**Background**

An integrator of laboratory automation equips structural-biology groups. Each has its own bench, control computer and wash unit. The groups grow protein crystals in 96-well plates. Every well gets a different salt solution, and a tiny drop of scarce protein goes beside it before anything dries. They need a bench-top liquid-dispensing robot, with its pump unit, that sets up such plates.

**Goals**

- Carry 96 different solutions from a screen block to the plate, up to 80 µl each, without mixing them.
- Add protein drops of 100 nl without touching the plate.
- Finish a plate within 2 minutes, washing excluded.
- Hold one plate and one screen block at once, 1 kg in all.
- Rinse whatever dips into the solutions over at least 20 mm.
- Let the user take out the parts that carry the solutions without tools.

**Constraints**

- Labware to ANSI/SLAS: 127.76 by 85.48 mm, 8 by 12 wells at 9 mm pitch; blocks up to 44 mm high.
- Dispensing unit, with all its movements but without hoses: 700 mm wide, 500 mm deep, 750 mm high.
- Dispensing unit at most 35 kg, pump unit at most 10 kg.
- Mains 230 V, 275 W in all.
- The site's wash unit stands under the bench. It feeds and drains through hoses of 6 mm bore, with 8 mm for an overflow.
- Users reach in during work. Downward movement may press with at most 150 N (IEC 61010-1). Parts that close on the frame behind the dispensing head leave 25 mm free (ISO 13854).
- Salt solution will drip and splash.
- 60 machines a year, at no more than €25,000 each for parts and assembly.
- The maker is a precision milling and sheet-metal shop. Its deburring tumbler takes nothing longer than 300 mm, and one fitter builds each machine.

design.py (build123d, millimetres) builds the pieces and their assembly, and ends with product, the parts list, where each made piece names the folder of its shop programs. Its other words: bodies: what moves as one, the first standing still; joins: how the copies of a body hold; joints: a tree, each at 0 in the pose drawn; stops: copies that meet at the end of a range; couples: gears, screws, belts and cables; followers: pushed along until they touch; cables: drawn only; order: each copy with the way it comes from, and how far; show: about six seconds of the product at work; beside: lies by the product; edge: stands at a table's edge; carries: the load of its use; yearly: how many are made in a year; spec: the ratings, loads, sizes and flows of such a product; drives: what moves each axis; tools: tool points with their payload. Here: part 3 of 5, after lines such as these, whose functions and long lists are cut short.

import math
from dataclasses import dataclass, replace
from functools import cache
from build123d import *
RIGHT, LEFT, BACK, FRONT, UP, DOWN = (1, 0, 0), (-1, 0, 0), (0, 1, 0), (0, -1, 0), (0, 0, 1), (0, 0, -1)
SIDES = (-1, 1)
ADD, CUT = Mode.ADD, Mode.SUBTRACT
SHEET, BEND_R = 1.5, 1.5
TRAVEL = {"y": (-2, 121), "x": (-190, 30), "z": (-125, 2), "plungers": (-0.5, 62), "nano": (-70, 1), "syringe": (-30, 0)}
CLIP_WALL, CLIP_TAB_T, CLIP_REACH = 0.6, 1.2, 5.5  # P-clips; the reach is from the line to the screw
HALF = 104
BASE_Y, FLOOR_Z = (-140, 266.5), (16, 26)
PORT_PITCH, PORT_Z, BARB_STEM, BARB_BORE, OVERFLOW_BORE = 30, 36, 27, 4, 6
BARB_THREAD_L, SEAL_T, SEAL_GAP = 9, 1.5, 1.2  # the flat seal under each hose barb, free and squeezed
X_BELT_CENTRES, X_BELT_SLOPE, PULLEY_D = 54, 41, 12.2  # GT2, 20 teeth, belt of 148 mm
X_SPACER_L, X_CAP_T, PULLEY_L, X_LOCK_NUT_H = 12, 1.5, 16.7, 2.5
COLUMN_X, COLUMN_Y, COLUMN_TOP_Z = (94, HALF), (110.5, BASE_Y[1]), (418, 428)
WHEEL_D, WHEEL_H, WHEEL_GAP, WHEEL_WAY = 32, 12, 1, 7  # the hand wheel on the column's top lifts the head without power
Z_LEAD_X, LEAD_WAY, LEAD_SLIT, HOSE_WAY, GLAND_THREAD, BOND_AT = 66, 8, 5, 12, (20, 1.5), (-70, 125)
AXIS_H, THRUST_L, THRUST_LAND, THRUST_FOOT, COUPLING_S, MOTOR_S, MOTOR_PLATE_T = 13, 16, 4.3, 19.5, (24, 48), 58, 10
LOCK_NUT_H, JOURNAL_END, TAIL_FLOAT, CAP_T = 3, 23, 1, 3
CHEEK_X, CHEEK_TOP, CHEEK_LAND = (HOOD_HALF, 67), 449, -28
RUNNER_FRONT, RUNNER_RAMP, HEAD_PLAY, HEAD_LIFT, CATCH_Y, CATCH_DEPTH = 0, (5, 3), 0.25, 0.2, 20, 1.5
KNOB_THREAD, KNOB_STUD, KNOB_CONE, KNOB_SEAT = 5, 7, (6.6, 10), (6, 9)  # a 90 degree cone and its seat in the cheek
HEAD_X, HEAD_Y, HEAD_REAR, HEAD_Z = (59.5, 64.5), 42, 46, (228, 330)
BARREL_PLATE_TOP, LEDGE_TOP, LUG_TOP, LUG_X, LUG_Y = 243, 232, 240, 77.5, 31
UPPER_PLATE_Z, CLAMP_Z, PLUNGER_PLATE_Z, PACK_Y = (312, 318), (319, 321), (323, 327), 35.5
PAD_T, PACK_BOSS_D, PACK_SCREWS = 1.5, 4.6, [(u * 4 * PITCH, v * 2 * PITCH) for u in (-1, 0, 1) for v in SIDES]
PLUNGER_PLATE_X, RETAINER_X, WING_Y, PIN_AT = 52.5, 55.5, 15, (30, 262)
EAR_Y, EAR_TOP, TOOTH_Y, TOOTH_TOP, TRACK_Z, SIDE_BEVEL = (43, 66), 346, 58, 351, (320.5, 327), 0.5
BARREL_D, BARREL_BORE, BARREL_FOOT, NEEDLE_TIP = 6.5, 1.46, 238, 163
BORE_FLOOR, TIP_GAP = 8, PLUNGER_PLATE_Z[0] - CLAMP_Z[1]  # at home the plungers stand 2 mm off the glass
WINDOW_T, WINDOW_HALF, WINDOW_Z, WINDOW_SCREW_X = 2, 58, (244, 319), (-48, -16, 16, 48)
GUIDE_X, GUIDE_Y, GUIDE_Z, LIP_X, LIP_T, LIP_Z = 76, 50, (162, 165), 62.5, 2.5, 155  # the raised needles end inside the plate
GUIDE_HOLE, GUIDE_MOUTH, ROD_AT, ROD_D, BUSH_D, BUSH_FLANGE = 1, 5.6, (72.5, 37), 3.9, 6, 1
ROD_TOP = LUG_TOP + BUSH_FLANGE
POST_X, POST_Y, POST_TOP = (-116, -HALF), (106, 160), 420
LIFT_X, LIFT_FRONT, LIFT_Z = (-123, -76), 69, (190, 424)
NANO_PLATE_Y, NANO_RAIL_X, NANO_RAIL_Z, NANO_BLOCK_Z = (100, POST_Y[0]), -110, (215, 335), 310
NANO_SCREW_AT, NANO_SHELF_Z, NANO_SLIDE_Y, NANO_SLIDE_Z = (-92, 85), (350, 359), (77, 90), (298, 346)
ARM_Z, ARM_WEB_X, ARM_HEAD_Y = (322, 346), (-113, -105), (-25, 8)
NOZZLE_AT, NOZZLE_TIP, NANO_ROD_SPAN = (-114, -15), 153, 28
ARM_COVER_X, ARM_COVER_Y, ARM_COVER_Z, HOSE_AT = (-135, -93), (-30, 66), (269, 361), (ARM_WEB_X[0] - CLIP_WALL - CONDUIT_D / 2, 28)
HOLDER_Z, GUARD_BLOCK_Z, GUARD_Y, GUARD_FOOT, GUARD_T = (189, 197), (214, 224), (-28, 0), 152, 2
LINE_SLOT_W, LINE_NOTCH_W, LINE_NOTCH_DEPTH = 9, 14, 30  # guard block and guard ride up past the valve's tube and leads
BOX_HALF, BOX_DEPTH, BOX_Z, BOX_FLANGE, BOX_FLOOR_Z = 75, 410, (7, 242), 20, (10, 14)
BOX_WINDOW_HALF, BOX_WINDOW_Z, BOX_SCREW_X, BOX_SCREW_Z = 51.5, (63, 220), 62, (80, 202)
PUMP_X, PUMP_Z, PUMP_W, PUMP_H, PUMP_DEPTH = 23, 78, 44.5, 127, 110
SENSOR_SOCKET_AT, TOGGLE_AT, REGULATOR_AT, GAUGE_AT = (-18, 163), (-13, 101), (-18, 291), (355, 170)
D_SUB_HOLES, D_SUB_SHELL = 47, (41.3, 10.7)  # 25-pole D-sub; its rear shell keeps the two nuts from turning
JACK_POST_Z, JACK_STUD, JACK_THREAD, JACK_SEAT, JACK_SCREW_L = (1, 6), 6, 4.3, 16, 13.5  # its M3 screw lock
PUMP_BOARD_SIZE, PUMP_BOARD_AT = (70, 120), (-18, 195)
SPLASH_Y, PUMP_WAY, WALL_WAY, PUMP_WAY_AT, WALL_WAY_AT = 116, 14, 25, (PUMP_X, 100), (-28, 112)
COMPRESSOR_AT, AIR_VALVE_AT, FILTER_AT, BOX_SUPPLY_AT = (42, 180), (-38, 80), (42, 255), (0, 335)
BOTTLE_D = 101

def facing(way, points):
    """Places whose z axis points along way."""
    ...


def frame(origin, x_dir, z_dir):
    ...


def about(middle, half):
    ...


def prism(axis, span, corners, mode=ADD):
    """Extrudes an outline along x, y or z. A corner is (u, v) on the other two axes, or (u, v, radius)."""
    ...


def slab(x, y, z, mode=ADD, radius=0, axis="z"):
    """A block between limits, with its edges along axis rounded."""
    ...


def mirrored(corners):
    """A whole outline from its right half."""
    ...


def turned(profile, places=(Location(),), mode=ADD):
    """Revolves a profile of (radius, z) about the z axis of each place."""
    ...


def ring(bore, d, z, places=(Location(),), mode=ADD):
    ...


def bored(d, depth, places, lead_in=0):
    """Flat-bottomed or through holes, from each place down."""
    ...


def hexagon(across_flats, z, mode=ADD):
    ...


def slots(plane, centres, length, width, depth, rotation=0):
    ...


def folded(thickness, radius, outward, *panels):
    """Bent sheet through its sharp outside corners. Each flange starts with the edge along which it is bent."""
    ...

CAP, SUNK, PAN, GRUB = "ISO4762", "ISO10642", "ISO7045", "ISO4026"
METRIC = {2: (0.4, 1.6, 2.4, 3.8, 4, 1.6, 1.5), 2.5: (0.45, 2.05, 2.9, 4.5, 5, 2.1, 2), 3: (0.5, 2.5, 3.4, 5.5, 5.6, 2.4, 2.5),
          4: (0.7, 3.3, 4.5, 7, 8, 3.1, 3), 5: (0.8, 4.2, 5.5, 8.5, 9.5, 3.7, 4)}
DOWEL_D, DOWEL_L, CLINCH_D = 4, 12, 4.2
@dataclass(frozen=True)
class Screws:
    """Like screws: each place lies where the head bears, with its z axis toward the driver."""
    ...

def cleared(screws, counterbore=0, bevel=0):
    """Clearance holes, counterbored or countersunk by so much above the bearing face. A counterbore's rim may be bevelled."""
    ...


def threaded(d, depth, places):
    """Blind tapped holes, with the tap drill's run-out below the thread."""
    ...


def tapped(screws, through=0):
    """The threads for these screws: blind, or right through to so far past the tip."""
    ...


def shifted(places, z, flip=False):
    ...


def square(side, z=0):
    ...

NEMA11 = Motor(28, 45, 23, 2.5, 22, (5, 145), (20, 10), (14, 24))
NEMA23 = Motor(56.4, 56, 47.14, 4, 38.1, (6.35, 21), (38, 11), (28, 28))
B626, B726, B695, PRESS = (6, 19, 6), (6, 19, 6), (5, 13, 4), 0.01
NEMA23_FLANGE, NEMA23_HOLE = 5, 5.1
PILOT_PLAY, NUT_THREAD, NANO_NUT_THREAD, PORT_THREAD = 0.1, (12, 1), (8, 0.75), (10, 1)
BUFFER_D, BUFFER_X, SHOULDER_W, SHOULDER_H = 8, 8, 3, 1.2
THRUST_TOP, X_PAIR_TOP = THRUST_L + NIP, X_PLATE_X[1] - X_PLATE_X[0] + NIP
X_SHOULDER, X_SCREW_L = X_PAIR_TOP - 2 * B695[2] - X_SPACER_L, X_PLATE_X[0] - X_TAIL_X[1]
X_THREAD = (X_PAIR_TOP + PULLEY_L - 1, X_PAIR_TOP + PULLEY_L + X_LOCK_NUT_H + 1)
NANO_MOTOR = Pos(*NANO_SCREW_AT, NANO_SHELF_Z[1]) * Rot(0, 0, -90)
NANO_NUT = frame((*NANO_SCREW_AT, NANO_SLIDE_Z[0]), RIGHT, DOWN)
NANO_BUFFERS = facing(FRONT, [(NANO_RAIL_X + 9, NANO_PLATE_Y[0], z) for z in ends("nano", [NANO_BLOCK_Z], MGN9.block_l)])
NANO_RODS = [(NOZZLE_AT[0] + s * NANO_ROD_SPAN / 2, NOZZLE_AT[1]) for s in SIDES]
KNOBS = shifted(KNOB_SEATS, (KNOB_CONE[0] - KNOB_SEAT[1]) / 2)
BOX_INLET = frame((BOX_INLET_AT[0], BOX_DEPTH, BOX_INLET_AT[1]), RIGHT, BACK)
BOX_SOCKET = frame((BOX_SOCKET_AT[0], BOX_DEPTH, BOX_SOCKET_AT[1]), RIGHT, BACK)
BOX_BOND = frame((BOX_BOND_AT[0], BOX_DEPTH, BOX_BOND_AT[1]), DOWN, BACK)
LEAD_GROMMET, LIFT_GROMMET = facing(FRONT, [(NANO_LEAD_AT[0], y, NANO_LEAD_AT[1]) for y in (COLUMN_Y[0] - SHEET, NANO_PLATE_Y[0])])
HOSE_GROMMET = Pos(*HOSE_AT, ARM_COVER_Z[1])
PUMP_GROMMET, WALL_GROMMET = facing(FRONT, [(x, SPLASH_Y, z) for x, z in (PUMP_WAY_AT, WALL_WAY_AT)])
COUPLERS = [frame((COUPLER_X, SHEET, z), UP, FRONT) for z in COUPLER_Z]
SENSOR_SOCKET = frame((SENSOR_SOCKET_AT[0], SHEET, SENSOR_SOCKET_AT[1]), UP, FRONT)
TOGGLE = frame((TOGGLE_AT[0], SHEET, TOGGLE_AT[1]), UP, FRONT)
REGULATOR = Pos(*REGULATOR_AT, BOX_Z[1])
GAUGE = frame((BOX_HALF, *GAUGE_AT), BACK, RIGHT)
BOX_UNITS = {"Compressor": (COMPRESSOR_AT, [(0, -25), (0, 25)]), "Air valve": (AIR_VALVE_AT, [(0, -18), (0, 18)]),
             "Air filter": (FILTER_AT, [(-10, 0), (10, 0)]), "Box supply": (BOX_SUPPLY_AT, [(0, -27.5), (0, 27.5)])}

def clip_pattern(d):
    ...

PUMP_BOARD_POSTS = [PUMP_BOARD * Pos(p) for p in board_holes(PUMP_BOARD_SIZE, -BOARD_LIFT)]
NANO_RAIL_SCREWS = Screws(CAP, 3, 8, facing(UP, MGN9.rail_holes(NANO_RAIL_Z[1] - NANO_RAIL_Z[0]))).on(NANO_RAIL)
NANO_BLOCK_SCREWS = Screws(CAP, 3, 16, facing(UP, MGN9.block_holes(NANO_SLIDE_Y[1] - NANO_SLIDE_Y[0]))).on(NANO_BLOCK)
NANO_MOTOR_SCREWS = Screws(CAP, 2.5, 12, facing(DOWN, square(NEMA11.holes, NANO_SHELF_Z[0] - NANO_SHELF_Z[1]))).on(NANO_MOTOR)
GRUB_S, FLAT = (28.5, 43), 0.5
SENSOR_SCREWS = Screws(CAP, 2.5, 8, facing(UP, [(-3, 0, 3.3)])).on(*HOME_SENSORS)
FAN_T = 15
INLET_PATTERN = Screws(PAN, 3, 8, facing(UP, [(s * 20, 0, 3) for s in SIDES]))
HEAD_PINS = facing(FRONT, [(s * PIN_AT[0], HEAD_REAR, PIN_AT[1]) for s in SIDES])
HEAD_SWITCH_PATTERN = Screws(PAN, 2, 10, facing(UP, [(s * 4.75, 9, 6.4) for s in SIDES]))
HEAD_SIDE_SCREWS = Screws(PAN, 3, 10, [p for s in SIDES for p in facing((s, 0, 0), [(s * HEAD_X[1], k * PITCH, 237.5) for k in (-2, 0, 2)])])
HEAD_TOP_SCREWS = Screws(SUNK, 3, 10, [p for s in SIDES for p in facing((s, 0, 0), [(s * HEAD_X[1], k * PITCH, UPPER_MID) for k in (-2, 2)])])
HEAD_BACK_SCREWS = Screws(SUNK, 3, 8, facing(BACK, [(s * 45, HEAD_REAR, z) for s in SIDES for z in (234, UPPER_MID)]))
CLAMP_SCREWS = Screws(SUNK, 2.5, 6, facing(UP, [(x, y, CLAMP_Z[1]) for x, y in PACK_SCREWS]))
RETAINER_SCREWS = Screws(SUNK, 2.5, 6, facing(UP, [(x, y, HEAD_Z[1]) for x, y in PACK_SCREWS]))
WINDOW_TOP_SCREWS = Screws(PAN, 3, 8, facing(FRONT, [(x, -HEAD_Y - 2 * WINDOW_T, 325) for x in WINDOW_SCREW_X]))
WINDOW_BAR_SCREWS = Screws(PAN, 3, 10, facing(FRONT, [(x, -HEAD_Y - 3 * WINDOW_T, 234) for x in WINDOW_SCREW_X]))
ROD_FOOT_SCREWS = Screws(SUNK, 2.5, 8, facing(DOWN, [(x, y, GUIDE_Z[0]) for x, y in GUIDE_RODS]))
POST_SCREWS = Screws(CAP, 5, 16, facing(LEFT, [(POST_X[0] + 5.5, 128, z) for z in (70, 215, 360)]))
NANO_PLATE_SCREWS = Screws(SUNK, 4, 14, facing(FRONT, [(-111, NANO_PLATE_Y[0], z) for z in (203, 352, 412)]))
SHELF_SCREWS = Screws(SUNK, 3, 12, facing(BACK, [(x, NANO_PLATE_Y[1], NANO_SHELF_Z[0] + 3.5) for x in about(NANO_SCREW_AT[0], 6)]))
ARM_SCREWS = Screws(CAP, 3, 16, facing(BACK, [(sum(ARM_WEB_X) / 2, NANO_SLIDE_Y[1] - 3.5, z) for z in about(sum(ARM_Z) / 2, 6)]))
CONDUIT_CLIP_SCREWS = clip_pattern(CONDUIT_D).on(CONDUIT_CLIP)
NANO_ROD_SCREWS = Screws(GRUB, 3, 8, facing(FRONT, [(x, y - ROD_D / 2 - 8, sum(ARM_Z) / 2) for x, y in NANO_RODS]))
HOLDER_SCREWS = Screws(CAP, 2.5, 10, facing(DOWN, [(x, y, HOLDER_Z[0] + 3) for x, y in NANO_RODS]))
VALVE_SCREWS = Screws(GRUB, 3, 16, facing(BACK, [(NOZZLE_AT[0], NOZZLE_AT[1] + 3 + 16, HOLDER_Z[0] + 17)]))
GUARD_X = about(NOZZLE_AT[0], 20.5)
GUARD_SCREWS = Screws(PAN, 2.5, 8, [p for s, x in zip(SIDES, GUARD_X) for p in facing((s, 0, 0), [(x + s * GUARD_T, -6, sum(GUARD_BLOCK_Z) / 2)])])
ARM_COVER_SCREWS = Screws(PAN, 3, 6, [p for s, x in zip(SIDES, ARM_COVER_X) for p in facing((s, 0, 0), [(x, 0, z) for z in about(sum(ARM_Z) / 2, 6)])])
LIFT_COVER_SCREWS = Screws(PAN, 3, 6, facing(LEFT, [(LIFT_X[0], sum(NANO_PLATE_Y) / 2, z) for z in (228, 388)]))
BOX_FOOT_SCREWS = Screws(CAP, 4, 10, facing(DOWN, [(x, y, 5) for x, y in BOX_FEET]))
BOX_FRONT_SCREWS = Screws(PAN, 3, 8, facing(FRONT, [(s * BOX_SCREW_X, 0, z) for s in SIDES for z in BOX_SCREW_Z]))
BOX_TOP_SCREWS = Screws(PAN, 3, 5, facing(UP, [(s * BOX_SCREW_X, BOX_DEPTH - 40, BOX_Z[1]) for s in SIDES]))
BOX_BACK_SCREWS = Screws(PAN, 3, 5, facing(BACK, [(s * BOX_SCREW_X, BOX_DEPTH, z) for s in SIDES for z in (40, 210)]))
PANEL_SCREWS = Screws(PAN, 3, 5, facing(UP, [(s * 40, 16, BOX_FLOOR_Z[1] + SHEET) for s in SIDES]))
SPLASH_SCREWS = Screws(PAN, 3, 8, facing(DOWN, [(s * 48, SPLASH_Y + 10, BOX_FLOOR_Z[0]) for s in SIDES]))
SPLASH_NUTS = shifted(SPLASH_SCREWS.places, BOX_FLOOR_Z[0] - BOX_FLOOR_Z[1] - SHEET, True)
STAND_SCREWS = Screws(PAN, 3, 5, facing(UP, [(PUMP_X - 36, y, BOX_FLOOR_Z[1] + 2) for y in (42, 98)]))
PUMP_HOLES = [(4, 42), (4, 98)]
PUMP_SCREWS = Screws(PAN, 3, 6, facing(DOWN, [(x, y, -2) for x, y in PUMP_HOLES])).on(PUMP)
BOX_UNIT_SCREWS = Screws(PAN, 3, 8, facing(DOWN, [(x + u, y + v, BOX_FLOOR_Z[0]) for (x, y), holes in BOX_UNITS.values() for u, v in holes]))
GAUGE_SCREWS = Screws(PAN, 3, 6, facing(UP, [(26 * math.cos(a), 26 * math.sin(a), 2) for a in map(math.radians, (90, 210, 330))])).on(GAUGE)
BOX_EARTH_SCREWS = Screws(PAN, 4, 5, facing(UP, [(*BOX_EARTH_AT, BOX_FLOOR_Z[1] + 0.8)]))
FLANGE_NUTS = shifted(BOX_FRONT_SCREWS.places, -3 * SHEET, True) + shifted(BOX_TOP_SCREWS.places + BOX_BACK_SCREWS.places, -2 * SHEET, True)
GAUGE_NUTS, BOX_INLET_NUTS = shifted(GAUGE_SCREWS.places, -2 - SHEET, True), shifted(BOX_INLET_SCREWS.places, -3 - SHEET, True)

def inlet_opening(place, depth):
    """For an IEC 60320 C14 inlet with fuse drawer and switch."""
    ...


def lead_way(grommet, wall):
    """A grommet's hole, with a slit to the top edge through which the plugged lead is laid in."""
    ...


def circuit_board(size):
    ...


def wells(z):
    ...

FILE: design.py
def make_upper_plate():
    with BuildPart() as plate:
        slab(about(0, HEAD_X[0]), about(0, HEAD_Y), UPPER_PLATE_Z)
        slab(about(0, HEAD_X[0]), (-HEAD_Y, -PACK_Y - 1), (UPPER_PLATE_Z[1], HEAD_Z[1]))
        ring(0, PACK_BOSS_D, (UPPER_PLATE_Z[1], CLAMP_Z[0]), [Pos(x, y) for x, y in PACK_SCREWS])
        bored(BARREL_D + 0.1, 6, wells(UPPER_PLATE_Z[1]), 0.4)
        tapped(CLAMP_SCREWS, 3)
        tapped(HEAD_TOP_SCREWS)
        tapped(HEAD_BACK_SCREWS)
        bored(3, 2 * WINDOW_T + HEAD_Y - PACK_Y - 1, WINDOW_TOP_SCREWS.places)
    return plate.part


def make_barrel_pad():
    """Firm sponge, drawn free. Squeezed by a third it presses with 0.16 MPa: 4.5 N on each barrel, three times the drag of its seal."""
    top = UPPER_PLATE_Z[1] + PAD_T
    with BuildPart() as pad:
        slab(about(0, RETAINER_X), about(0, PACK_Y), (UPPER_PLATE_Z[1], top), radius=2)
        bored(2.5, PAD_T, wells(top))
        bored(PACK_BOSS_D + 0.2, PAD_T, [Pos(x, y, top) for x, y in PACK_SCREWS])
    return pad.part


def make_clamp_plate():
    with BuildPart() as plate:
        slab(about(0, RETAINER_X), about(0, PACK_Y), CLAMP_Z, radius=2)
        bored(2.5, CLAMP_Z[1] - CLAMP_Z[0], wells(CLAMP_Z[1]))
        cleared(CLAMP_SCREWS)
    return plate.part


def make_plunger_plate():
    with BuildPart() as plate:
        slab(about(0, PLUNGER_PLATE_X), about(0, PACK_Y), PLUNGER_PLATE_Z, radius=2)
        bored(2.8, 1.5, wells(PLUNGER_PLATE_Z[1]), 0.3)
        bored(1.6, 4, wells(PLUNGER_PLATE_Z[1]))
        tapped(RETAINER_SCREWS, 2)
    return plate.part


def make_retainer():
    with BuildPart() as plate:
        prism("z", (PLUNGER_PLATE_Z[1], HEAD_Z[1]), mirrored([(PLUNGER_PLATE_X, -PACK_Y, 2), (PLUNGER_PLATE_X, -WING_Y - 3), (RETAINER_X, -WING_Y, 2),
                                                              (RETAINER_X, WING_Y, 2), (PLUNGER_PLATE_X, WING_Y + 3), (PLUNGER_PLATE_X, PACK_Y, 2)]))
        cleared(RETAINER_SCREWS)
    return plate.part


def head_side(plate, side):
    """The cheek's runner lies in the track under its top edge. Its outer face is milled to thickness, and bevelled to enter the cheek."""
    front, notch, low, step = -HEAD_Y - WINDOW_T, LUG_Y - 6.5, LEDGE_TOP + 0.2, LUG_TOP + 0.3
    (under, over), (neck, rear), blind, r = TRACK_Z, EAR_Y, RUNNER_FRONT - 4.5, 3.2
    prism("x", (side * HEAD_X[0], side * HEAD_X[1]), [
        (front, step), (-notch, step, r), (-notch, low), (notch, low), (notch, step, r), (HEAD_REAR, step), (HEAD_REAR, under, r),
        (rear, under, 2), (rear, TOOTH_TOP, 2), (TOOTH_Y, TOOTH_TOP), (TOOTH_Y, EAR_TOP, r), (neck, EAR_TOP, 2), (neck, HEAD_Z[1], r),
        (front, HEAD_Z[1])])
    prism("x", (side * (CHEEK_X[0] - HEAD_PLAY), side * HEAD_X[1]), [
        (blind, under, r), (HEAD_REAR - 5, under), (HEAD_REAR + 1, under - 6), (rear + 1, under - 6), (rear + 1, over + 3), (rear - 3, over),
        (blind, over, r)], CUT)
    chamfer(plate.faces().sort_by(Axis((0, 0, 0), (side, 0, 0)))[-1].edges(), SIDE_BEVEL)
    cleared(HEAD_SIDE_SCREWS)
    cleared(HEAD_TOP_SCREWS)
    bored(KNOB_THREAD, KNOB_STUD, KNOBS)


def make_left_head_side():
    with BuildPart() as plate:
        head_side(plate, -1)
    return plate.part


def make_right_head_side():
    with BuildPart() as plate:
        head_side(plate, 1)
    return plate.part


def make_head_back():
    with BuildPart() as plate:
        slab(about(0, HEAD_X[0] - 0.2), (HEAD_Y, HEAD_REAR), (HEAD_Z[0], CLAMP_Z[1]), radius=1, axis="y")
        cleared(HEAD_BACK_SCREWS)
        bored(DOWEL_D + 0.5, 4, shifted(HEAD_PINS, 0, True))
    return plate.part


def make_window():
    with BuildPart() as pane:
        slab(about(0, HEAD_X[0] - 0.3), (-HEAD_Y - WINDOW_T, -HEAD_Y), (HEAD_Z[0] + 1, HEAD_Z[1]))
        cleared(WINDOW_TOP_SCREWS)
        cleared(WINDOW_BAR_SCREWS)
    return pane.part


def make_window_frame():
    y = (-HEAD_Y - 2 * WINDOW_T, -HEAD_Y - WINDOW_T)
    with BuildPart() as surround:
        slab(about(0, HEAD_X[1]), y, (HEAD_Z[0] + 1, HEAD_Z[1]), radius=1, axis="y")
        slab(about(0, WINDOW_HALF), y, WINDOW_Z, CUT, 2, "y")
        cleared(WINDOW_TOP_SCREWS)
        cleared(WINDOW_BAR_SCREWS)
    return surround.part


def make_window_bar():
    with BuildPart() as bar:
        slab(about(0, 60), (-HEAD_Y - 3 * WINDOW_T, -HEAD_Y - 2 * WINDOW_T), (HEAD_Z[0] + 1, LUG_TOP - 1), radius=1, axis="y")
        cleared(WINDOW_BAR_SCREWS)
    return bar.part


def make_guide_plate():
    """Its funnels centre the needles. The lips pass beside labware that stands up to half a pitch off centre, as it does for the drop wells."""
    with BuildPart() as plate:
        slab(about(0, GUIDE_X), about(0, GUIDE_Y), GUIDE_Z, radius=2)
        for side in SIDES:
            slab(about(0, LIP_X), (side * (GUIDE_Y - LIP_T), side * GUIDE_Y), (LIP_Z, GUIDE_Z[0]))
        bored(GUIDE_HOLE, GUIDE_Z[1] - GUIDE_Z[0], wells(GUIDE_Z[1]), (GUIDE_MOUTH - GUIDE_HOLE) / 2)
        cleared(ROD_FOOT_SCREWS)
    return plate.part


GUIDE_ROD_L, NANO_ROD_L, ROD_THREAD, ROD_CHAMFER = ROD_TOP - GUIDE_Z[1], ARM_Z[1] - HOLDER_Z[1], 6.5, 0.2


def rod(length):
    r = ROD_D / 2
    turned([(0, 0), (r - ROD_CHAMFER, 0), (r, ROD_CHAMFER), (r, length - ROD_CHAMFER), (r - ROD_CHAMFER, length), (0, length)])
    threaded(2.5, ROD_THREAD, facing(DOWN, [(0, 0, 0)]))


def make_guide_rod():
    with BuildPart() as shaft:
        rod(GUIDE_ROD_L)
        threaded(2.5, ROD_THREAD, [Pos(0, 0, GUIDE_ROD_L)])
    return shaft.part


# ---------------------------------------------------------------- nano channel

NANO_PLATE_X = (LIFT_X[0] + SHEET, LIFT_X[1] - SHEET - 0.2)
ARM_HEAD_X = (ARM_COVER_X[0] + SHEET, ARM_COVER_X[1] - SHEET)


def make_nano_rod():
    with BuildPart() as shaft:
        rod(NANO_ROD_L)
    return shaft.part


def make_nano_post():
    with BuildPart() as post:
        slab(POST_X, POST_Y, (FLOOR_Z[1], POST_TOP))
        cleared(POST_SCREWS, 5.5)
        tapped(NANO_PLATE_SCREWS)
    return post.part


def make_nano_rail_plate():
    with BuildPart() as plate:
        slab(NANO_PLATE_X, NANO_PLATE_Y, (LIFT_Z[0] + 2, POST_TOP))
        lead_way(LIFT_GROMMET, NANO_PLATE_Y[1] - NANO_PLATE_Y[0])
        cleared(NANO_PLATE_SCREWS)
        cleared(SHELF_SCREWS)
        tapped(NANO_RAIL_SCREWS, 2)
        tapped(SENSOR_SCREWS, 2)
        tapped(LIFT_COVER_SCREWS)
        bored(3, 6, NANO_BUFFERS)
    return plate.part


def make_nano_shelf():
    with BuildPart() as shelf:
        slab(about(NANO_SCREW_AT[0], 14.2), (NANO_SCREW_AT[1] - 14.2, NANO_PLATE_Y[0]), NANO_SHELF_Z, radius=2)
        bored(NEMA11.pilot + PILOT_PLAY, 2.5, [NANO_MOTOR], 0.4)
        bored(7, NANO_SHELF_Z[1] - NANO_SHELF_Z[0], [NANO_MOTOR])
        cleared(NANO_MOTOR_SCREWS)
        tapped(SHELF_SCREWS)
    return shelf.part


def make_nano_slide():
    lug = about(NANO_SCREW_AT[0], 7)
    with BuildPart() as slide:
        slab((NANO_RAIL_X - 11, lug[1]), NANO_SLIDE_Y, NANO_SLIDE_Z)
        slab(lug, (NANO_SLIDE_Y[1], NANO_SCREW_AT[1] + 7), NANO_SLIDE_Z)
        bored(NANO_NUT_THREAD[0], 10, [NANO_NUT])
        bored(7.2, NANO_SLIDE_Z[1] - NANO_SLIDE_Z[0], [NANO_NUT])
        cleared(NANO_BLOCK_SCREWS)
        cleared(ARM_SCREWS, 3.5)
    return slide.part


def make_nano_arm():
    (left, right), (front, neck) = ARM_HEAD_X, ARM_HEAD_Y
    with BuildPart() as arm:
        prism("z", ARM_Z, [(left, front, 2), (right, front, 2), (right, neck), (ARM_WEB_X[1], neck, 5.5), (ARM_WEB_X[1], NANO_SLIDE_Y[0]),
                           (ARM_WEB_X[0], NANO_SLIDE_Y[0]), (ARM_WEB_X[0], neck, 5.5), (left, neck)])
        bored(4, ARM_Z[1] - ARM_Z[0], facing(UP, [(x, y, ARM_Z[1]) for x, y in NANO_RODS]), 0.3)
        bored(3, 9, NANO_ROD_SCREWS.on(Pos(0, -0.1, 0)).places)
        tapped(ARM_SCREWS)
        tapped(ARM_COVER_SCREWS)
        tapped(CONDUIT_CLIP_SCREWS, 4)
    return arm.part


def make_valve_holder():
    x, y = NOZZLE_AT
    with BuildPart() as holder:
        prism("z", HOLDER_Z, [(x + u, y + v, r) for u, v, r in mirrored([(7, -10, 0), (19, -4, 2), (19, 4, 2), (7, 8, 0)])])
        slab(about(x, 7), (y - 10, y + 8), (HOLDER_Z[1], GUARD_BLOCK_Z[0]))
        slab(about(x, 2.1), (y - 10, y), (HOLDER_Z[1] + 1, GUARD_BLOCK_Z[0]), CUT)
        bored(6.1, GUARD_BLOCK_Z[0] - HOLDER_Z[0] - 3, facing(UP, [(x, y, GUARD_BLOCK_Z[0])]))
        bored(3.4, 3, facing(UP, [(x, y, HOLDER_Z[0] + 3)]))
        bored(3, 7, VALVE_SCREWS.on(Pos(0, -11, 0)).places)
        cleared(HOLDER_SCREWS, 3)
    return holder.part


def make_guard_block():
    front = GUARD_Y[0] + GUARD_T
    with BuildPart() as block:
        prism("z", GUARD_BLOCK_Z, [(GUARD_X[0], front, 3.5), (GUARD_X[1], front, 3.5), (GUARD_X[1], GUARD_Y[1]), (GUARD_X[0], GUARD_Y[1])])
        bored(6, 10, facing(UP, [(x, y, GUARD_BLOCK_Z[1]) for x, y in NANO_RODS]), 0.3)
        slots(Plane.XY.offset(GUARD_BLOCK_Z[1]), [(NOZZLE_AT[0], front)], 2 * (NOZZLE_AT[1] - front) + LINE_SLOT_W, LINE_SLOT_W, 10, 90)
        tapped(GUARD_SCREWS)
    return block.part


def channel(x, front, rears, z):
    """The panels of an upright cover: its front, and a side to each of the rears."""
    return [[(x[0], front, z[0]), (x[1], front, z[0]), (x[1], front, z[1]), (x[0], front, z[1])],
            *[[(u, front, z[0]), (u, front, z[1]), (u, rear, z[1]), (u, rear, z[0])] for u, rear in zip(x, rears)]]


def make_guard():
    x = (GUARD_X[0] - GUARD_T, GUARD_X[1] + GUARD_T)
    with BuildPart() as guard:
        folded(GUARD_T, 3, FRONT, *channel(x, GUARD_Y[0], [GUARD_Y[1]] * 2, (GUARD_FOOT, GUARD_BLOCK_Z[1])))
        slab(about(NOZZLE_AT[0], LINE_NOTCH_W / 2), (GUARD_Y[0], GUARD_Y[0] + GUARD_T), about(GUARD_BLOCK_Z[1], LINE_NOTCH_DEPTH), CUT, 4, "y")
        cleared(GUARD_SCREWS)
    return guard.part


def lidded(x, front, rears, z, lid):
    """An upright cover whose lid is bent back from the front and lies over its sides."""
    face, *sides = channel(x, front, rears, (z[0], z[1] - SHEET - 0.2))
    face = [face[0], face[1], (x[1], front, z[1]), (x[0], front, z[1])]
    folded(SHEET, BEND_R, FRONT, face, *sides, [(x[0], front, z[1]), (x[1], front, z[1]), *[(u, v, z[1]) for u, v in lid]])


ARM_SEAM_Y = ARM_COVER_Y[0] + 14


def make_arm_cover():
    (left, right), (front, rear) = ARM_COVER_X, ARM_COVER_Y
    with BuildPart() as cover:
        lidded(ARM_COVER_X, front, (rear, ARM_SEAM_Y), ARM_COVER_Z, [(right, rear), (left, rear)])
        bored(HOSE_WAY, SHEET, [HOSE_GROMMET])
        cleared(ARM_COVER_SCREWS)
    return cover.part


def make_arm_side():
    with BuildPart() as plate:
        slab((ARM_HEAD_X[1], ARM_COVER_X[1]), (ARM_SEAM_Y + 0.3, ARM_COVER_Y[1]), (ARM_COVER_Z[0], ARM_COVER_Z[1] - SHEET - 0.2), radius=1, axis="x")
        cleared(ARM_COVER_SCREWS)
    return plate.part


def make_lift_cover():
    (left, right), near = LIFT_X, COLUMN_Y[0] - SHEET - 0.5
    with BuildPart() as cover:
        lidded(LIFT_X, LIFT_FRONT, (POST_Y[1], near), LIFT_Z, [(right, near), (-HALF - 0.5, near), (-HALF - 0.5, POST_Y[1]), (left, POST_Y[1])])
        slab((ARM_WEB_X[0] - 1, -92), (LIFT_FRONT, LIFT_FRONT + SHEET), (LIFT_Z[0] - 4, ARM_Z[1] + 4), CUT, 3, "y")
        cleared(LIFT_COVER_SCREWS)
    return cover.part


# ---------------------------------------------------------------- pump box


def make_box_wrap():
    low, top = BOX_Z

    def strip(a, b):
        return [(-BOX_HALF, *a), (BOX_HALF, *a), (BOX_HALF, *b), (-BOX_HALF, *b)]

    with BuildPart() as wrap:
        folded(SHEET, 3, FRONT, strip((0, low), (0, top)), strip((0, top), (BOX_DEPTH, top)), strip((0, low), (16, low)))
        slab(about(0, BOX_WINDOW_HALF), (0, SHEET), BOX_WINDOW_Z, CUT, 1, "y")
        for k in range(12):
            slab(about(6.5 * (k - 5.5), 1.5), (0, 7), (low, low + 7), CUT)
        bored(20.3, SHEET, [REGULATOR])
        cleared(BOX_FRONT_SCREWS)
        cleared(BOX_TOP_SCREWS)
    return wrap.part


def box_side(side):
    """A pan whose four flanges take the panel, the wrap, the back and the floor."""
    x, inner = side * BOX_HALF, side * (BOX_HALF - BOX_FLANGE)
    y, z = (2 * SHEET, BOX_DEPTH - SHEET), (BOX_Z[0] + SHEET, BOX_Z[1] - SHEET)
    flanges = [*[((v, z[0] + 6), (v, z[1] - 6)) for v in y], *[((y[0] + 18, v), (y[1] - 6, v)) for v in z]]
    folded(SHEET, BEND_R, (side, 0, 0), [(x, y[0], z[0]), (x, y[1], z[0]), (x, y[1], z[1]), (x, y[0], z[1])],
           *[[(x, *a), (x, *b), (inner, *b), (inner, *a)] for a, b in flanges])
    cleared(BOX_FOOT_SCREWS)
    bored(CLINCH_D, SHEET, FLANGE_NUTS)


def make_left_box_side():
    with BuildPart() as pan:
        box_side(-1)
    return pan.part


def make_right_box_side():
    with BuildPart() as pan:
        box_side(1)
        bored(42.5, SHEET, [GAUGE])
        bored(CLINCH_D, SHEET, GAUGE_NUTS)
    return pan.part


def make_box_back():
    with BuildPart() as back:
        slab(about(0, BOX_HALF), (BOX_DEPTH - SHEET, BOX_DEPTH), (BOX_Z[0], BOX_Z[1] - SHEET - 0.2), radius=2, axis="y")
        slots(Plane.XZ.offset(SHEET - BOX_DEPTH), [(0, 160 + 8 * k) for k in range(7)], 80, 4, SHEET)
        inlet_opening(BOX_INLET, SHEET)
        bored(16.3, SHEET, [BOX_SOCKET])
        bored(CLINCH_D, SHEET, BOX_INLET_NUTS)
        bored(METRIC[4][2], SHEET, [BOX_BOND])
        cleared(BOX_BACK_SCREWS)
    return back.part


def make_box_floor():
    top, thick = Plane.XY.offset(BOX_FLOOR_Z[1]), BOX_FLOOR_Z[1] - BOX_FLOOR_Z[0]
    with BuildPart() as floor:
        slab(about(0, BOX_HALF - 4), (5, BOX_DEPTH - 5), BOX_FLOOR_Z, radius=3)
        cleared(BOX_UNIT_SCREWS)
        cleared(SPLASH_SCREWS)
        slots(top, [(s * 33, SPLASH_Y - 3) for s in SIDES] + [(-40, 34)], 40, 5, thick)  # drains of the wet room
        bored(8, thick, [Pos(*AIR_VALVE_AT, BOX_FLOOR_Z[1])])  # the air valve's exhaust
        for screws in (BOX_FOOT_SCREWS, PANEL_SCREWS, STAND_SCREWS, BOX_EARTH_SCREWS):
            tapped(screws, 1)
        bored(3, thick, PUMP_BOARD_POSTS)
    return floor.part


def make_box_panel():
    """The four front screws clamp it between the wrap and the flanges of the sides, which take the push of its plugs."""
    half, low, top = BOX_HALF - BOX_FLANGE - 0.5, BOX_FLOOR_Z[1], BOX_Z[1] - 6
    outline = mirrored([(half, low), (half, low + 5), (BOX_HALF, low + 5), (BOX_HALF, top)])
    with BuildPart() as panel:
        folded(SHEET, BEND_R, FRONT, [(x, SHEET, z) for x, z in outline],
               [(-half, SHEET, low), (half, SHEET, low), (half, 24, low), (-half, 24, low)])
        slab(about(PUMP_X, PUMP_W / 2 + 0.3), (SHEET, 2 * SHEET), (PUMP_Z - 0.3, PUMP_Z + PUMP_H + 0.3), CUT)
        slab(about(SENSOR_SOCKET_AT[0], D_SUB_SHELL[1] / 2 + 0.35), (SHEET, 2 * SHEET), about(SENSOR_SOCKET_AT[1], D_SUB_SHELL[0] / 2 + 0.35), CUT, 1, "y")
        slots(Plane(SENSOR_SOCKET), [(0, 0)], D_SUB_HOLES + METRIC[3][2], METRIC[3][2], SHEET)
        bored(12.2, SHEET, COUPLERS)
        bored(6.2, SHEET, [TOGGLE])
        cleared(PANEL_SCREWS)
        cleared(BOX_FRONT_SCREWS)
    return panel.part


def make_splash_wall():
    """Parts the wet room behind the panel from the board and the mains."""
    half, foot, low, top, rear = BOX_HALF - SHEET - 0.5, BOX_HALF - 7, BOX_FLOOR_Z[1], BOX_Z[1] - 2 * SHEET - 0.5, SPLASH_Y + 16
    with BuildPart() as wall:
        folded(SHEET, BEND_R, FRONT, [(-half, SPLASH_Y, low), (half, SPLASH_Y, low), (half, SPLASH_Y, top), (-half, SPLASH_Y, top)],
               [(-foot, SPLASH_Y, low), (foot, SPLASH_Y, low), (foot, rear, low), (-foot, rear, low)],
               *[[(s * half, y, z) for y, z in ((SPLASH_Y, low + 6), (SPLASH_Y, top), (rear, top), (rear, low + 6))] for s in SIDES])
        bored(PUMP_WAY, SHEET, [PUMP_GROMMET])
        bored(WALL_WAY, SHEET, [WALL_GROMMET])
        bored(CLINCH_D, SHEET, SPLASH_NUTS)
    return wall.part


def make_pump_stand():
    web, low = PUMP_X - PUMP_W / 2, BOX_FLOOR_Z[1] + 2

    def strip(a, b):
        return [(a[0], 30, a[1]), (a[0], PUMP_DEPTH, a[1]), (b[0], PUMP_DEPTH, b[1]), (b[0], 30, b[1])]

    with BuildPart() as stand:
        folded(2, 2, LEFT, strip((web, low), (web, PUMP_Z)), strip((web, PUMP_Z), (web + PUMP_W, PUMP_Z)), strip((web, low), (web - 21, low)))
        cleared(PUMP_SCREWS)
        cleared(STAND_SCREWS)
    return stand.part


def make_pump_board():
    with BuildPart() as board:
        circuit_board(PUMP_BOARD_SIZE)
    return board.part


# ---------------------------------------------------------------- bought parts, drawn to their catalogue sizes


@cache
def make_screw(standard, d, length):
    _, _, _, cap, pan, pan_h, key = METRIC[d]
    r = d / 2
    heads = {CAP: [(r, 0), (cap / 2, 0), (cap / 2, 0.9 * d), (0.45 * cap, d), (0, d)],
             PAN: [(r, 0), (pan / 2, 0), (pan / 2, 0.45 * pan_h), (0.29 * pan, pan_h), (0, pan_h)],
             SUNK: [(r, -0.62 * d), (1.12 * d, 0), (0, 0)], GRUB: [(r, 0), (0, 0)]}
    top = heads[standard][-1][1]
    with BuildPart() as screw:
        turned([(0, -length), (0.38 * d, -length), (r, 0.12 * d - length), *heads[standard]])
        if standard == PAN:
            cross = about(0, 0.09 * d), about(0, 0.45 * d)
            slab(*cross, (top - 0.45 * d, top), CUT)
            slab(*cross[::-1], (top - 0.45 * d, top), CUT)
        else:
            hexagon({CAP: key, SUNK: 0.65 * d, GRUB: d / 2}[standard], (top - 0.45 * d, top), CUT)
    return screw.part


@cache
def make_ring(bore, d, height):
    with BuildPart() as piece:
        ring(bore, d, (0, height))
    return piece.part


def make_inner_ring(bore, d, width):
    return make_ring(bore, bore + 0.32 * (d - bore), width)


def make_outer_ring(bore, d, width):
    return make_ring(bore + 0.32 * (d - bore) + 0.6, d, width)


@cache
def make_nut(d, across_flats, height):
    with BuildPart() as nut:
        hexagon(across_flats, (0, height))
        r, corner = across_flats / 2, across_flats * 0.58
        turned([(d / 2, 0), (r, 0), (corner, height / 5), (corner, height * 0.8), (r, height), (d / 2, height)], mode=Mode.INTERSECT)
    return nut.part


@cache
def make_dowel():
    r = DOWEL_D / 2
    with BuildPart() as dowel:
        turned([(0, 0), (r - 0.4, 0), (r, 0.4), (r, DOWEL_L - 0.4), (r - 0.4, DOWEL_L), (0, DOWEL_L)])
    return dowel.part


@cache
def make_clinch_nut():
    with BuildPart() as nut:
        turned([(1.5, -0.9), (CLINCH_D / 2, -0.9), (CLINCH_D / 2, 0), (3.15, 0), (3.15, 1.5), (1.5, 1.5)])
    return nut.part


SPACER_STUD, SPACER_THREAD = 5, 7


@cache
def make_spacer(length):
    with BuildPart() as spacer:
        hexagon(5.5, (0, length))
        ring(0, 3, (-SPACER_STUD, 0))
        bored(3, SPACER_THREAD, [Pos(0, 0, length)])
    return spacer.part


@cache
def make_foot(d, height, web):
    """A rubber foot that stands on z = 0, with a recess for its screw."""
    with BuildPart() as foot:
        turned([(4.5, 0), (d / 2 - 1.5, 0), (d / 2, height), (2.25, height), (2.25, height - web), (4.5, height - web)])
    return foot.part


@cache
def make_buffer():
    with BuildPart() as buffer:
        turned([(0, -4.5), (1.5, -4.5), (1.5, 0), (BUFFER_D / 2, 0), (BUFFER_D / 2, 5.5), (BUFFER_D / 2 - 0.5, 6), (0, 6)])
    return buffer.part


HEADER_REACH = 3


def header(place, width, height, reach=HEADER_REACH):
    """A keyed header with its plug in. Its root lies 2 mm under the place, and the leads leave along z."""
    centred, edge = Align.CENTER, Align.MIN
    with Locations(place * Pos(0, 0, -2)):
        Box(width, height, reach + 0.5, align=(centred, centred, edge))
        Box(width - 1.6, height - 1.6, reach + 2, align=(centred, centred, edge))
        Box(width / 4, height / 2, reach + 2, align=(centred, edge, edge))


@cache
def make_home_sensor():
    with BuildPart() as sensor:
        slab((-7, 7), (-4, 4), (0, 6), radius=1)
        header(frame((7, 0, 3), BACK, RIGHT), 6, 5)
        slab((1.5, 5.5), (3.5, 4), (3.5, 5.5), CUT)
        cleared(Screws(CAP, 2.5, 4, facing(UP, [(-3, 0, 3.3)])), 2.7)
    return sensor.part


def make_head_switch():
    """Drawn with its plunger pressed in by the back of the seated head."""
    with BuildPart() as switch:
        slab((-10, 10), (2, 12), (0, 6.4), radius=0.5)
        slab((-1.5, 1.5), (0, 3), (2, 4.4))
        cleared(HEAD_SWITCH_PATTERN)
    return switch.part


def rail_section(guide, play):
    r, top = guide.width / 2 + play, guide.rail_h + play
    return mirrored([(r, 0), (r, top - 3.2 - play), (r - 0.9, top - 2.3 - play), (r, top - 1.4 - play), (r, top)])


@cache
def make_rail(guide, length):
    with BuildPart() as rail:
        prism("x", (0, length), rail_section(guide, 0))
        cleared(Screws(CAP, 3, guide.head_z, facing(UP, guide.rail_holes(length))), guide.rail_h)
    return rail.part


@cache
def make_block(guide):
    body, (low, top) = guide.holes[0] / 2 + 3.5, guide.block_z
    with BuildPart() as block:
        slab(about(0, body), about(0, guide.block_w / 2), (low, top))
        slab(about(0, guide.block_l / 2), about(0, guide.block_w / 2 - 0.3), (low, top - 0.4), radius=0.8, axis="x")
        prism("x", about(0, guide.block_l), rail_section(guide, 0.04), CUT)
        bored(3, 4.2, facing(UP, guide.block_holes()))
    return block.part


@cache
def make_motor(motor):
    r, cut = motor.side / 2, motor.side / 14
    with BuildPart() as case:
        for z, corner in (((0, 8), cut), ((8, motor.length - 8), 1.8 * cut), ((motor.length - 8, motor.length), cut)):
            prism("z", z, mirrored([(r - corner, -r), (r, corner - r), (r, r - corner), (r - corner, r)]))
        ring(0, motor.pilot, (-1.8, 0))
        header(frame((0, -r, motor.length - 4.5), RIGHT, FRONT), 14, 7, 4)
        ring(0, motor.shaft[0] + 0.06, (-1.8, motor.length), mode=CUT)
        ring(0, motor.rotor[0] + 0.5, about(motor.length / 2, motor.rotor[1] / 2 + 0.5), mode=CUT)
        if motor is NEMA23:  # plain holes in a flange, behind which the corners are cut away
            for u, v, _ in square(motor.holes + 3):
                slab(about(u, 6.5), about(v, 6.5), (NEMA23_FLANGE, motor.length), CUT, 4)
        bored(NEMA23_HOLE if motor is NEMA23 else motor.thread, 6, facing(DOWN, square(motor.holes)))
    return case.part


def flat(d, z):
    slab(about(0, d), (d / 2 - FLAT, d), z, CUT)


@cache
def make_motor_shaft(motor):
    d, length = motor.shaft
    with BuildPart() as shaft:
        turned([(0, -length), (d / 2 - 0.4, -length), (d / 2, 0.4 - length), (d / 2, motor.length - 1), (0, motor.length - 1)])
        ring(0, motor.rotor[0], about(motor.length / 2, motor.rotor[1] / 2))
        if motor is not NEMA11:
            flat(d, (-length, -5))
    return shaft.part


@cache
def make_encoder(motor):
    d, height = motor.encoder
    with BuildPart() as encoder:
        turned([(0, motor.length), (d / 2, motor.length), (d / 2, motor.length + height - 1), (d / 2 - 1, motor.length + height), (0, motor.length + height)])
        header(frame((0, -d / 2, motor.length + height / 2), RIGHT, FRONT), 10, 5)
    return encoder.part


def make_lead_screw(length, tail, wheel_stub=0):
    """Thread, 6 mm journal with an M6 x 0.75 end, and 5 mm drive stub. A tail's shoulder stands clear of its bearing."""
    end, shoulder = -length - B626[2], TAIL_FLOAT * tail - length
    start = [(0, end), (2.6, end), (3, end + 0.4), (3, shoulder)] if tail else [(0, shoulder)]
    with BuildPart() as screw:
        turned([*start, (4, shoulder), (4, THRUST_LAND), (3, THRUST_LAND), (3, JOURNAL_END), (2.5, JOURNAL_END), (2.5, 32.6), (2.1, 33), (0, 33)])
        flat(5, (COUPLING_S[0], 33))
        if wheel_stub:
            tip = end - wheel_stub
            turned([(0, tip), (2.1, tip), (2.5, tip + 0.4), (2.5, end), (0, end)])
            flat(5, (tip, tip + WHEEL_H))
    return screw.part


def make_hand_wheel():
    """A solid disc without spokes or handle, so that it catches nothing as it spins."""
    r = WHEEL_D / 2
    with BuildPart() as wheel:
        turned([(2.5, 0), (r - 1.5, 0), (r, 1.5), (r, WHEEL_H - 1.5), (r - 1.5, WHEEL_H), (2.5, WHEEL_H)])
        bored(3, r, facing(BACK, [(0, r, WHEEL_H / 2)]))
    return wheel.part


def make_x_lead_screw():
    """Its lock nut clamps pulley, inner rings and spacer against the shoulder."""
    end, tail, tip = -X_SCREW_L - B695[2], TAIL_FLOAT - X_SCREW_L, X_THREAD[1]
    with BuildPart() as screw:
        turned([(0, end), (2.5, end), (2.5, tail), (3.5, tail), (3.5, tail + 1), (4, tail + 1), (4, X_SHOULDER - 1), (3.5, X_SHOULDER - 1),
                (3.5, X_SHOULDER), (2.5, X_SHOULDER), (2.5, tip - 0.4), (2.1, tip), (0, tip)])
        flat(5, (X_PAIR_TOP + 2, X_PAIR_TOP + 10))
    return screw.part


@cache
def make_lead_nut(bore, nose, nose_l, d, length):
    """A thread-mounted anti-backlash nut, with spanner flats."""
    with BuildPart() as nut:
        ring(bore + 0.1, nose, (-nose_l, 0))
        ring(bore + 0.1, d, (0, length))
        for side in SIDES:
            slab((side * (d / 2 - 1), side * d), about(0, d), (length - 6, length), CUT)
    return nut.part


@cache
def make_coupling(motor):
    with BuildPart() as coupling:
        ring(5, 19, COUPLING_S)
        bored(motor.shaft[0], 12, [Pos(0, 0, COUPLING_S[1])])
        for z in (33, 35.7, 38.4):
            ring(15, 19, (z, z + 0.6), mode=CUT)
        bored(3, 9, facing(BACK, [(0, 9.5, s) for s in GRUB_S]))
    return coupling.part

BELT_Z = (9.7, 15.7)


@cache
def make_pulley():
    r = PULLEY_D / 2
    with BuildPart() as pulley:
        turned([(2.5, 0), (3.6, 0), (3.6, 3), (6.5, 3), (6.5, 8.7), (8, 8.7), (8, 9.4), (r, 9.4), (r, 16), (8, 16), (8, PULLEY_L), (2.5, PULLEY_L)])
        with BuildSketch(Plane.XY.offset(9.4)):
            with PolarLocations(r - 0.15, 20):
                Circle(0.58)
        extrude(amount=6.6, mode=CUT)
        bored(3, 6, facing(BACK, [(0, 6.5, 5.8)]))
    return pulley.part


def make_belt():
    with BuildPart() as belt:
        with BuildSketch(Plane.XY.offset(BELT_Z[0])):
            with Locations((X_BELT_CENTRES / 2, 0)):
                SlotCenterToCenter(X_BELT_CENTRES, PULLEY_D + 1.6)
                SlotCenterToCenter(X_BELT_CENTRES, PULLEY_D, mode=CUT)
        extrude(amount=BELT_Z[1] - BELT_Z[0])
    return belt.part


@cache
def make_barrel():
    top, r, outer, c = UPPER_PLATE_Z[1] - BARREL_FOOT, BARREL_BORE / 2, BARREL_D / 2, 0.3
    with BuildPart() as barrel:
        turned([(0.4, 0), (outer - c, 0), (outer, c), (outer, top), (r + c, top), (r, top - c), (r, BORE_FLOOR), (0.4, BORE_FLOOR)])
    return barrel.part


@cache
def make_needle():
    """A superelastic tip in a stiffer sheath."""
    tip = NEEDLE_TIP - BARREL_FOOT
    with BuildPart() as needle:
        turned([(0.15, tip), (0.28, tip), (0.28, tip + 25), (0.4, tip + 25), (0.4, BORE_FLOOR), (0.15, BORE_FLOOR)])
    return needle.part


@cache
def make_plunger():
    tip, top, r = BORE_FLOOR + TIP_GAP, PLUNGER_PLATE_Z[1] - BARREL_FOOT, BARREL_BORE / 2 - 0.02
    with BuildPart() as plunger:
        turned([(0, tip), (r - 0.3, tip), (r, tip + 0.3), (r, top - 1.5), (1.3, top - 1.5), (1.3, top), (0, top)])
    return plunger.part


@cache
def make_barb(stem=0, bore=BARB_BORE):
    tail = [(bore / 2 + wall, z) for wall, z in ((1, 4), (1, 9), (1.7, 9), (1, 13), (1.7, 13), (0.9, 17))] + [(0, 17)]
    with BuildPart() as barb:
        hexagon(14, (stem, stem + 4))
        turned([(0, -BARB_THREAD_L), (5, -BARB_THREAD_L), (5, 0), (6.9, 0), (6.9, stem + 4), *[(r, stem + z) for r, z in tail]])
        bored(bore, stem + 17 + BARB_THREAD_L, [Pos(0, 0, stem + 17)])
    return barb.part


def make_nano_valve():
    """The valve stands on z = 0, with its nozzle below and its inlet tube above."""
    tip = NOZZLE_TIP - HOLDER_Z[0] - 3
    with BuildPart() as valve:
        turned([(0.1, tip), (0.4, tip), (0.8, tip + 3), (0.8, -5), (1.5, -5), (1.5, 0), (3, 0), (3, 24), (0.8, 24), (0.8, 32), (0.1, 32)])
    return valve.part


@cache
def make_bush(length):
    r = BUSH_D / 2
    with BuildPart() as bush:
        turned([(2.01, -length), (r, -length), (r, 0), (r + 1, 0), (r + 1, BUSH_FLANGE), (2.01, BUSH_FLANGE)])
    return bush.part


def make_unit(x, y, height, holes, radius=2):
    """A boxed unit that stands on z = 0, with M3 holes in its underside."""
    with BuildPart() as unit:
        slab(about(0, x / 2), about(0, y / 2), (0, height), radius=radius)
        slab((x / 2 - 12, x / 2), about(0, y / 2 - 4), (height - 10, height), CUT)
        bored(3, 7, facing(DOWN, [(u, v, 0) for u, v in holes]))
    return unit.part


@cache
def make_wall_plug():
    with BuildPart() as plug:
        prism("z", (0, 21), [(-24, -25, 6), (24, -14, 10), (24, 14, 10), (-24, 25, 6)])
        slab((7, 15), (-2, 2), (21, 43.7))
        for side in SIDES:
            slab((-13.2, -9.2), about(side * 11.1, 3.2), (21, 38.7))
    return plug.part


def make_fan():
    with BuildPart() as fan:
        slab((-30, 30), (-30, 30), (0, FAN_T), radius=4)
        ring(26, 57, (0, FAN_T), mode=CUT)
        with BuildSketch(Plane.XY.offset(1)):
            with PolarLocations(20.5, 7):
                Rectangle(18, 8, rotation=15)
        extrude(amount=3)
        bored(4.3, FAN_T, facing(DOWN, square(50)))
    return fan.part


@cache
def make_inlet():
    with BuildPart() as inlet:
        prism("z", (0, 3), mirrored([(15, -26, 1), (25, 0, 4), (15, 26, 1)]))
        slab((-13.7, 13.7), (-23.7, 23.7), (-30, 0), radius=3.5)
        slab((-12, 12), (-22, -4), (-14, 3), CUT, 3)
        slab((-9, 9), (10, 21), (3, 6), radius=1)
        cleared(INLET_PATTERN)
    return inlet.part


@cache
def make_mains_plug():
    with BuildPart() as plug:
        slab((-12, 12), (-22, -4), (-14, 4), radius=3)
        slab((-14, 14), (-24, -2), (6.5, 32), radius=5)
        ring(0, 11, (4, 50), [Pos(0, -13, 0)])
    return plug.part


@cache
def make_socket():
    """A round panel socket with an M16 x 1.5 body."""
    with BuildPart() as socket:
        hexagon(19, (0, 3))
        turned([(0, -14), (8, -14), (8, 0), (7, 0), (7, 8), (5, 8), (5, 0), (0, 0)])
        bored(10, 8, [Pos(0, 0, 8)])
    return socket.part


@cache
def make_round_plug():
    with BuildPart() as plug:
        turned([(0, 0), (5, 0), (5, 8), (7.5, 8), (7.5, 28), (4, 40), (0, 40)])
    return plug.part


GLAND_H = 26


@cache
def make_gland():
    """Its slit insert comes out, and lets the lead's plugs through."""
    r = GLAND_THREAD[0] / 2
    with BuildPart() as gland:
        hexagon(24, (0, 4))
        turned([(0, -8), (r, -8), (r, 7), (12, 7), (12, GLAND_H - 6), (8, GLAND_H), (0, GLAND_H)])
        bored(6.5, GLAND_H + 8, [Pos(0, 0, GLAND_H)])
    return gland.part


def make_grommet(bore, hole, wall):
    rim = hole / 2 + 1
    with BuildPart() as grommet:
        turned([(bore / 2, 1.5), (rim - 0.6, 1.5), (rim, 0), (hole / 2, 0), (hole / 2, -wall), (rim, -wall), (rim - 0.6, -wall - 1.5), (bore / 2, -wall - 1.5)])
    return grommet.part


@cache
def make_clip(d, lines=1):
    r, end, pitch = d / 2 + CLIP_WALL, d / 2 + CLIP_REACH + 4, d + CLIP_WALL
    top = lines * pitch + CLIP_WALL
    with BuildPart() as clip:
        prism("x", (-4, 4), [(-r, 0, r - 0.1), (end, 0), (end, CLIP_TAB_T), (r, CLIP_TAB_T), (r, top, r - 0.1), (-r, top, r - 0.1)])
        bored(d, 8, facing(RIGHT, [(4, 0, r + k * pitch) for k in range(lines)]))
        cleared(clip_pattern(d))
    return clip.part


def make_stop_button():
    with BuildPart() as button:
        turned([(0, -42), (10, -42), (10, -14), (11, -14), (11, 0), (14.5, 0), (14.5, 8), (9, 10), (9, 16), (19, 16), (20, 22), (15, 28), (0, 30)])
    return button.part


@cache
def make_earth_tag():
    with BuildPart() as tag:
        ring(0, 8, (0, 0.8))
        slab((0, 13), (-2, 2), (0, 0.8))
        bored(4.3, 0.8, [Pos(0, 0, 0.8)])
    return tag.part


VALVE_Z, SYRINGE_Y, THUMB_Z = 106, -12, 37
VALVE_PORTS = [Pos(0, SYRINGE_Y, VALVE_Z) * Rot(0, s * 32, 0) for s in SIDES]


def make_syringe_pump():
    with BuildPart() as pump:
        slab(about(0, PUMP_W / 2), (0.5, PUMP_DEPTH), (0, PUMP_H))
        slab((-5.1, 5.1), (0, 12), (THUMB_Z + TRAVEL["syringe"][0] - 4, THUMB_Z + 4), CUT)
        bored(3, 7, facing(DOWN, [(x, y, 0) for x, y in PUMP_HOLES]))
    return pump.part


def make_pump_valve():
    centre = frame((0, 0.5, VALVE_Z), RIGHT, FRONT)
    with BuildPart() as valve:
        turned([(0, 0), (13, 0), (13, 21), (12, 22), (0, 22)], [centre])
        ring(0, 4.5, (22, 23.5), [centre * Pos(s * 9, 0, 0) for s in SIDES])
        bored(2, 1.5, [centre * Pos(s * 9, 0, 23.5) for s in SIDES])
        ring(3, 8, (19, 22), [centre], CUT)
        ring(0, 7, (11, 22), VALVE_PORTS)
        ring(0, 10, (VALVE_Z - 24, VALVE_Z - 11), [Pos(0, SYRINGE_Y, 0)])
    return valve.part


def make_pump_syringe():
    with BuildPart() as syringe:
        ring(3.3, 8, (THUMB_Z + 6, VALVE_Z - 24), [Pos(0, SYRINGE_Y, 0)])
    return syringe.part


def make_pump_plunger():
    with BuildPart() as plunger:
        slab((-5, 5), (SYRINGE_Y - 4, 11.9), about(THUMB_Z, 4))
        ring(0, 3.2, (THUMB_Z, VALVE_Z - 24.5), [Pos(0, SYRINGE_Y, 0)])
        ring(0, 11, (0, 6), facing(FRONT, [(0, SYRINGE_Y - 4, THUMB_Z)]))
    return plunger.part


@cache
def make_coupler():
    with BuildPart() as coupler:
        hexagon(17, (0, 4))
        turned([(0, -20), (2, -20), (2, -11), (6, -11), (6, 0), (7.5, 0), (7.5, 12), (0, 12)])
        slab((-2.5, 2.5), (-9.5, -6), (7, 11))  # thumb latch
        bored(8, 10, [Pos(0, 0, 12)])
        bored(2, 32, [Pos(0, 0, 12)])
    return coupler.part


@cache
def make_hose_plug():
    with BuildPart() as plug:
        turned([(0, 2), (4, 2), (4, 12), (6, 12), (6, 17), (4, 17), (4, 24), (2.2, 25), (2.2, 30), (0, 30)])
        hexagon(10.5, (18, 24))
        for groove in ((3.5, 5), (8.5, 10)):  # for the seal and the latch
            ring(6.4, 8, groove, mode=CUT)
        bored(2, 28, [Pos(0, 0, 30)])
    return plug.part


def make_sensor_socket():
    with BuildPart() as socket:
        slab((-27, 27), (-6.3, 6.3), (0, 1), radius=1)
        slab(about(0, D_SUB_SHELL[0] / 2), about(0, D_SUB_SHELL[1] / 2), (-8, 0), radius=1.5)
        slab((-19, 19), (-4, 4), (1, 7), radius=2)
        bored(3.2, 1, [Pos(s * D_SUB_HOLES / 2, 0, 1) for s in SIDES])
    return socket.part


@cache
def make_jack_post():
    with BuildPart() as post:
        hexagon(5, JACK_POST_Z)
        ring(0, 3, (JACK_POST_Z[0] - JACK_STUD, JACK_POST_Z[0]))
        bored(3, JACK_THREAD, [Pos(0, 0, JACK_POST_Z[1])])
    return post.part


@cache
def make_jack_screw():
    with BuildPart() as screw:
        turned([(0, -JACK_SCREW_L), (1.5, -JACK_SCREW_L), (1.5, 0), (2.8, 0), (2.8, 7), (0, 7)])
        slab((-0.4, 0.4), (-3, 3), (6, 7), CUT)
    return screw.part


def make_sensor_plug():
    with BuildPart() as plug:
        prism("y", (-7, 7), mirrored([(20, 1.5), (20, JACK_POST_Z[1]), (27, JACK_POST_Z[1]), (27, JACK_SEAT), (20, JACK_SEAT), (10, 32, 2)]))
        slab((-19, 19), (-4, 4), (1, 7), CUT, 2)
        bored(3.2, JACK_SEAT, [Pos(s * D_SUB_HOLES / 2, 0, JACK_SEAT) for s in SIDES])
    return plug.part


def make_toggle():
    with BuildPart() as toggle:
        slab((-6.5, 6.5), (-4, 4), (-13, -SHEET))
        slab((-5, 5), (-0.4, 0.4), (-18, -13))
        turned([(0, -SHEET), (3, -SHEET), (3, 5), (1.35, 5), (1.65, 13.5), (0, 14.8)])
    return toggle.part


def make_regulator():
    with BuildPart() as regulator:
        turned([(0, -62), (16, -62), (18, -58), (18, -SHEET), (10, -SHEET), (10, 14), (3, 14), (3, 26), (4.5, 26), (4.5, 34), (0, 34)])
    return regulator.part


def make_regulator_cap():
    with BuildPart() as cap:
        turned([(10, 0), (13, 0), (14.5, 21), (4.7, 21), (4.7, 15), (10, 15)])
    return cap.part


def make_gauge():
    with BuildPart() as gauge:
        turned([(0, -34), (4, -34), (4, -22), (21, -22), (21, 0), (30, 0), (30, 2), (22, 2), (21, 6), (19, 6), (19, 4), (0, 4)])
        bored(3.4, 2, [GAUGE.inverse() * place for place in GAUGE_SCREWS.places])
    return gauge.part


def make_compressor():
    with BuildPart() as compressor:
        slab((-21, 21), (-40, 40), (0, 8), radius=3)
        slab((-21, 21), (-40, -5), (8, 62), radius=5)
        ring(0, 38, (0, 45), facing(BACK, [(0, -5, 29)]))
        ring(0, 5, (62, 72), [Pos(s * 10, -22, 0) for s in SIDES])
        bored(3, 7, facing(DOWN, [(u, v, 0) for u, v in BOX_UNITS["Compressor"][1]]))
    return compressor.part


def make_air_valve():
    with BuildPart() as valve:
        slab((-12, 12), (-25, 25), (0, 18), radius=2)
        slab((-8, 8), (-14, 14), (18, 52), radius=2)
        ring(0, 5, (18, 28), [Pos(0, s * 20, 0) for s in SIDES])
        ring(3, 5, (-8, 0))  # the exhaust points down through the floor
        bored(3, 7, facing(DOWN, [(u, v, 0) for u, v in BOX_UNITS["Air valve"][1]]))
    return valve.part


def make_air_filter():
    with BuildPart() as housing:
        slab((-17, 17), (-17, 17), (0, 20), radius=3)
        turned([(0, 20), (14, 20), (14, 62), (9, 70), (2.5, 70), (2.5, 78), (0, 78)])
        bored(3, 7, facing(DOWN, [(u, v, 0) for u, v in BOX_UNITS["Air filter"][1]]))
    return housing.part


@cache
def make_bottle():
    r = BOTTLE_D / 2
    with BuildPart() as bottle:
        with BuildSketch(Plane.XZ):
            with BuildLine():
                FilletPolyline((0, 0), (r, 0), (r, 156), (21, 194), (21, 206), radius=10)
                Polyline((21, 206), (22.5, 208), (22.5, 226), (17, 226), (17, 206))
                FilletPolyline((17, 206), (17, 193), (r - 3, 155), (r - 3, 5), (0, 5), radius=9)
                Line((0, 5), (0, 0))
            make_face()
        revolve(axis=Axis.Z)
    return bottle.part
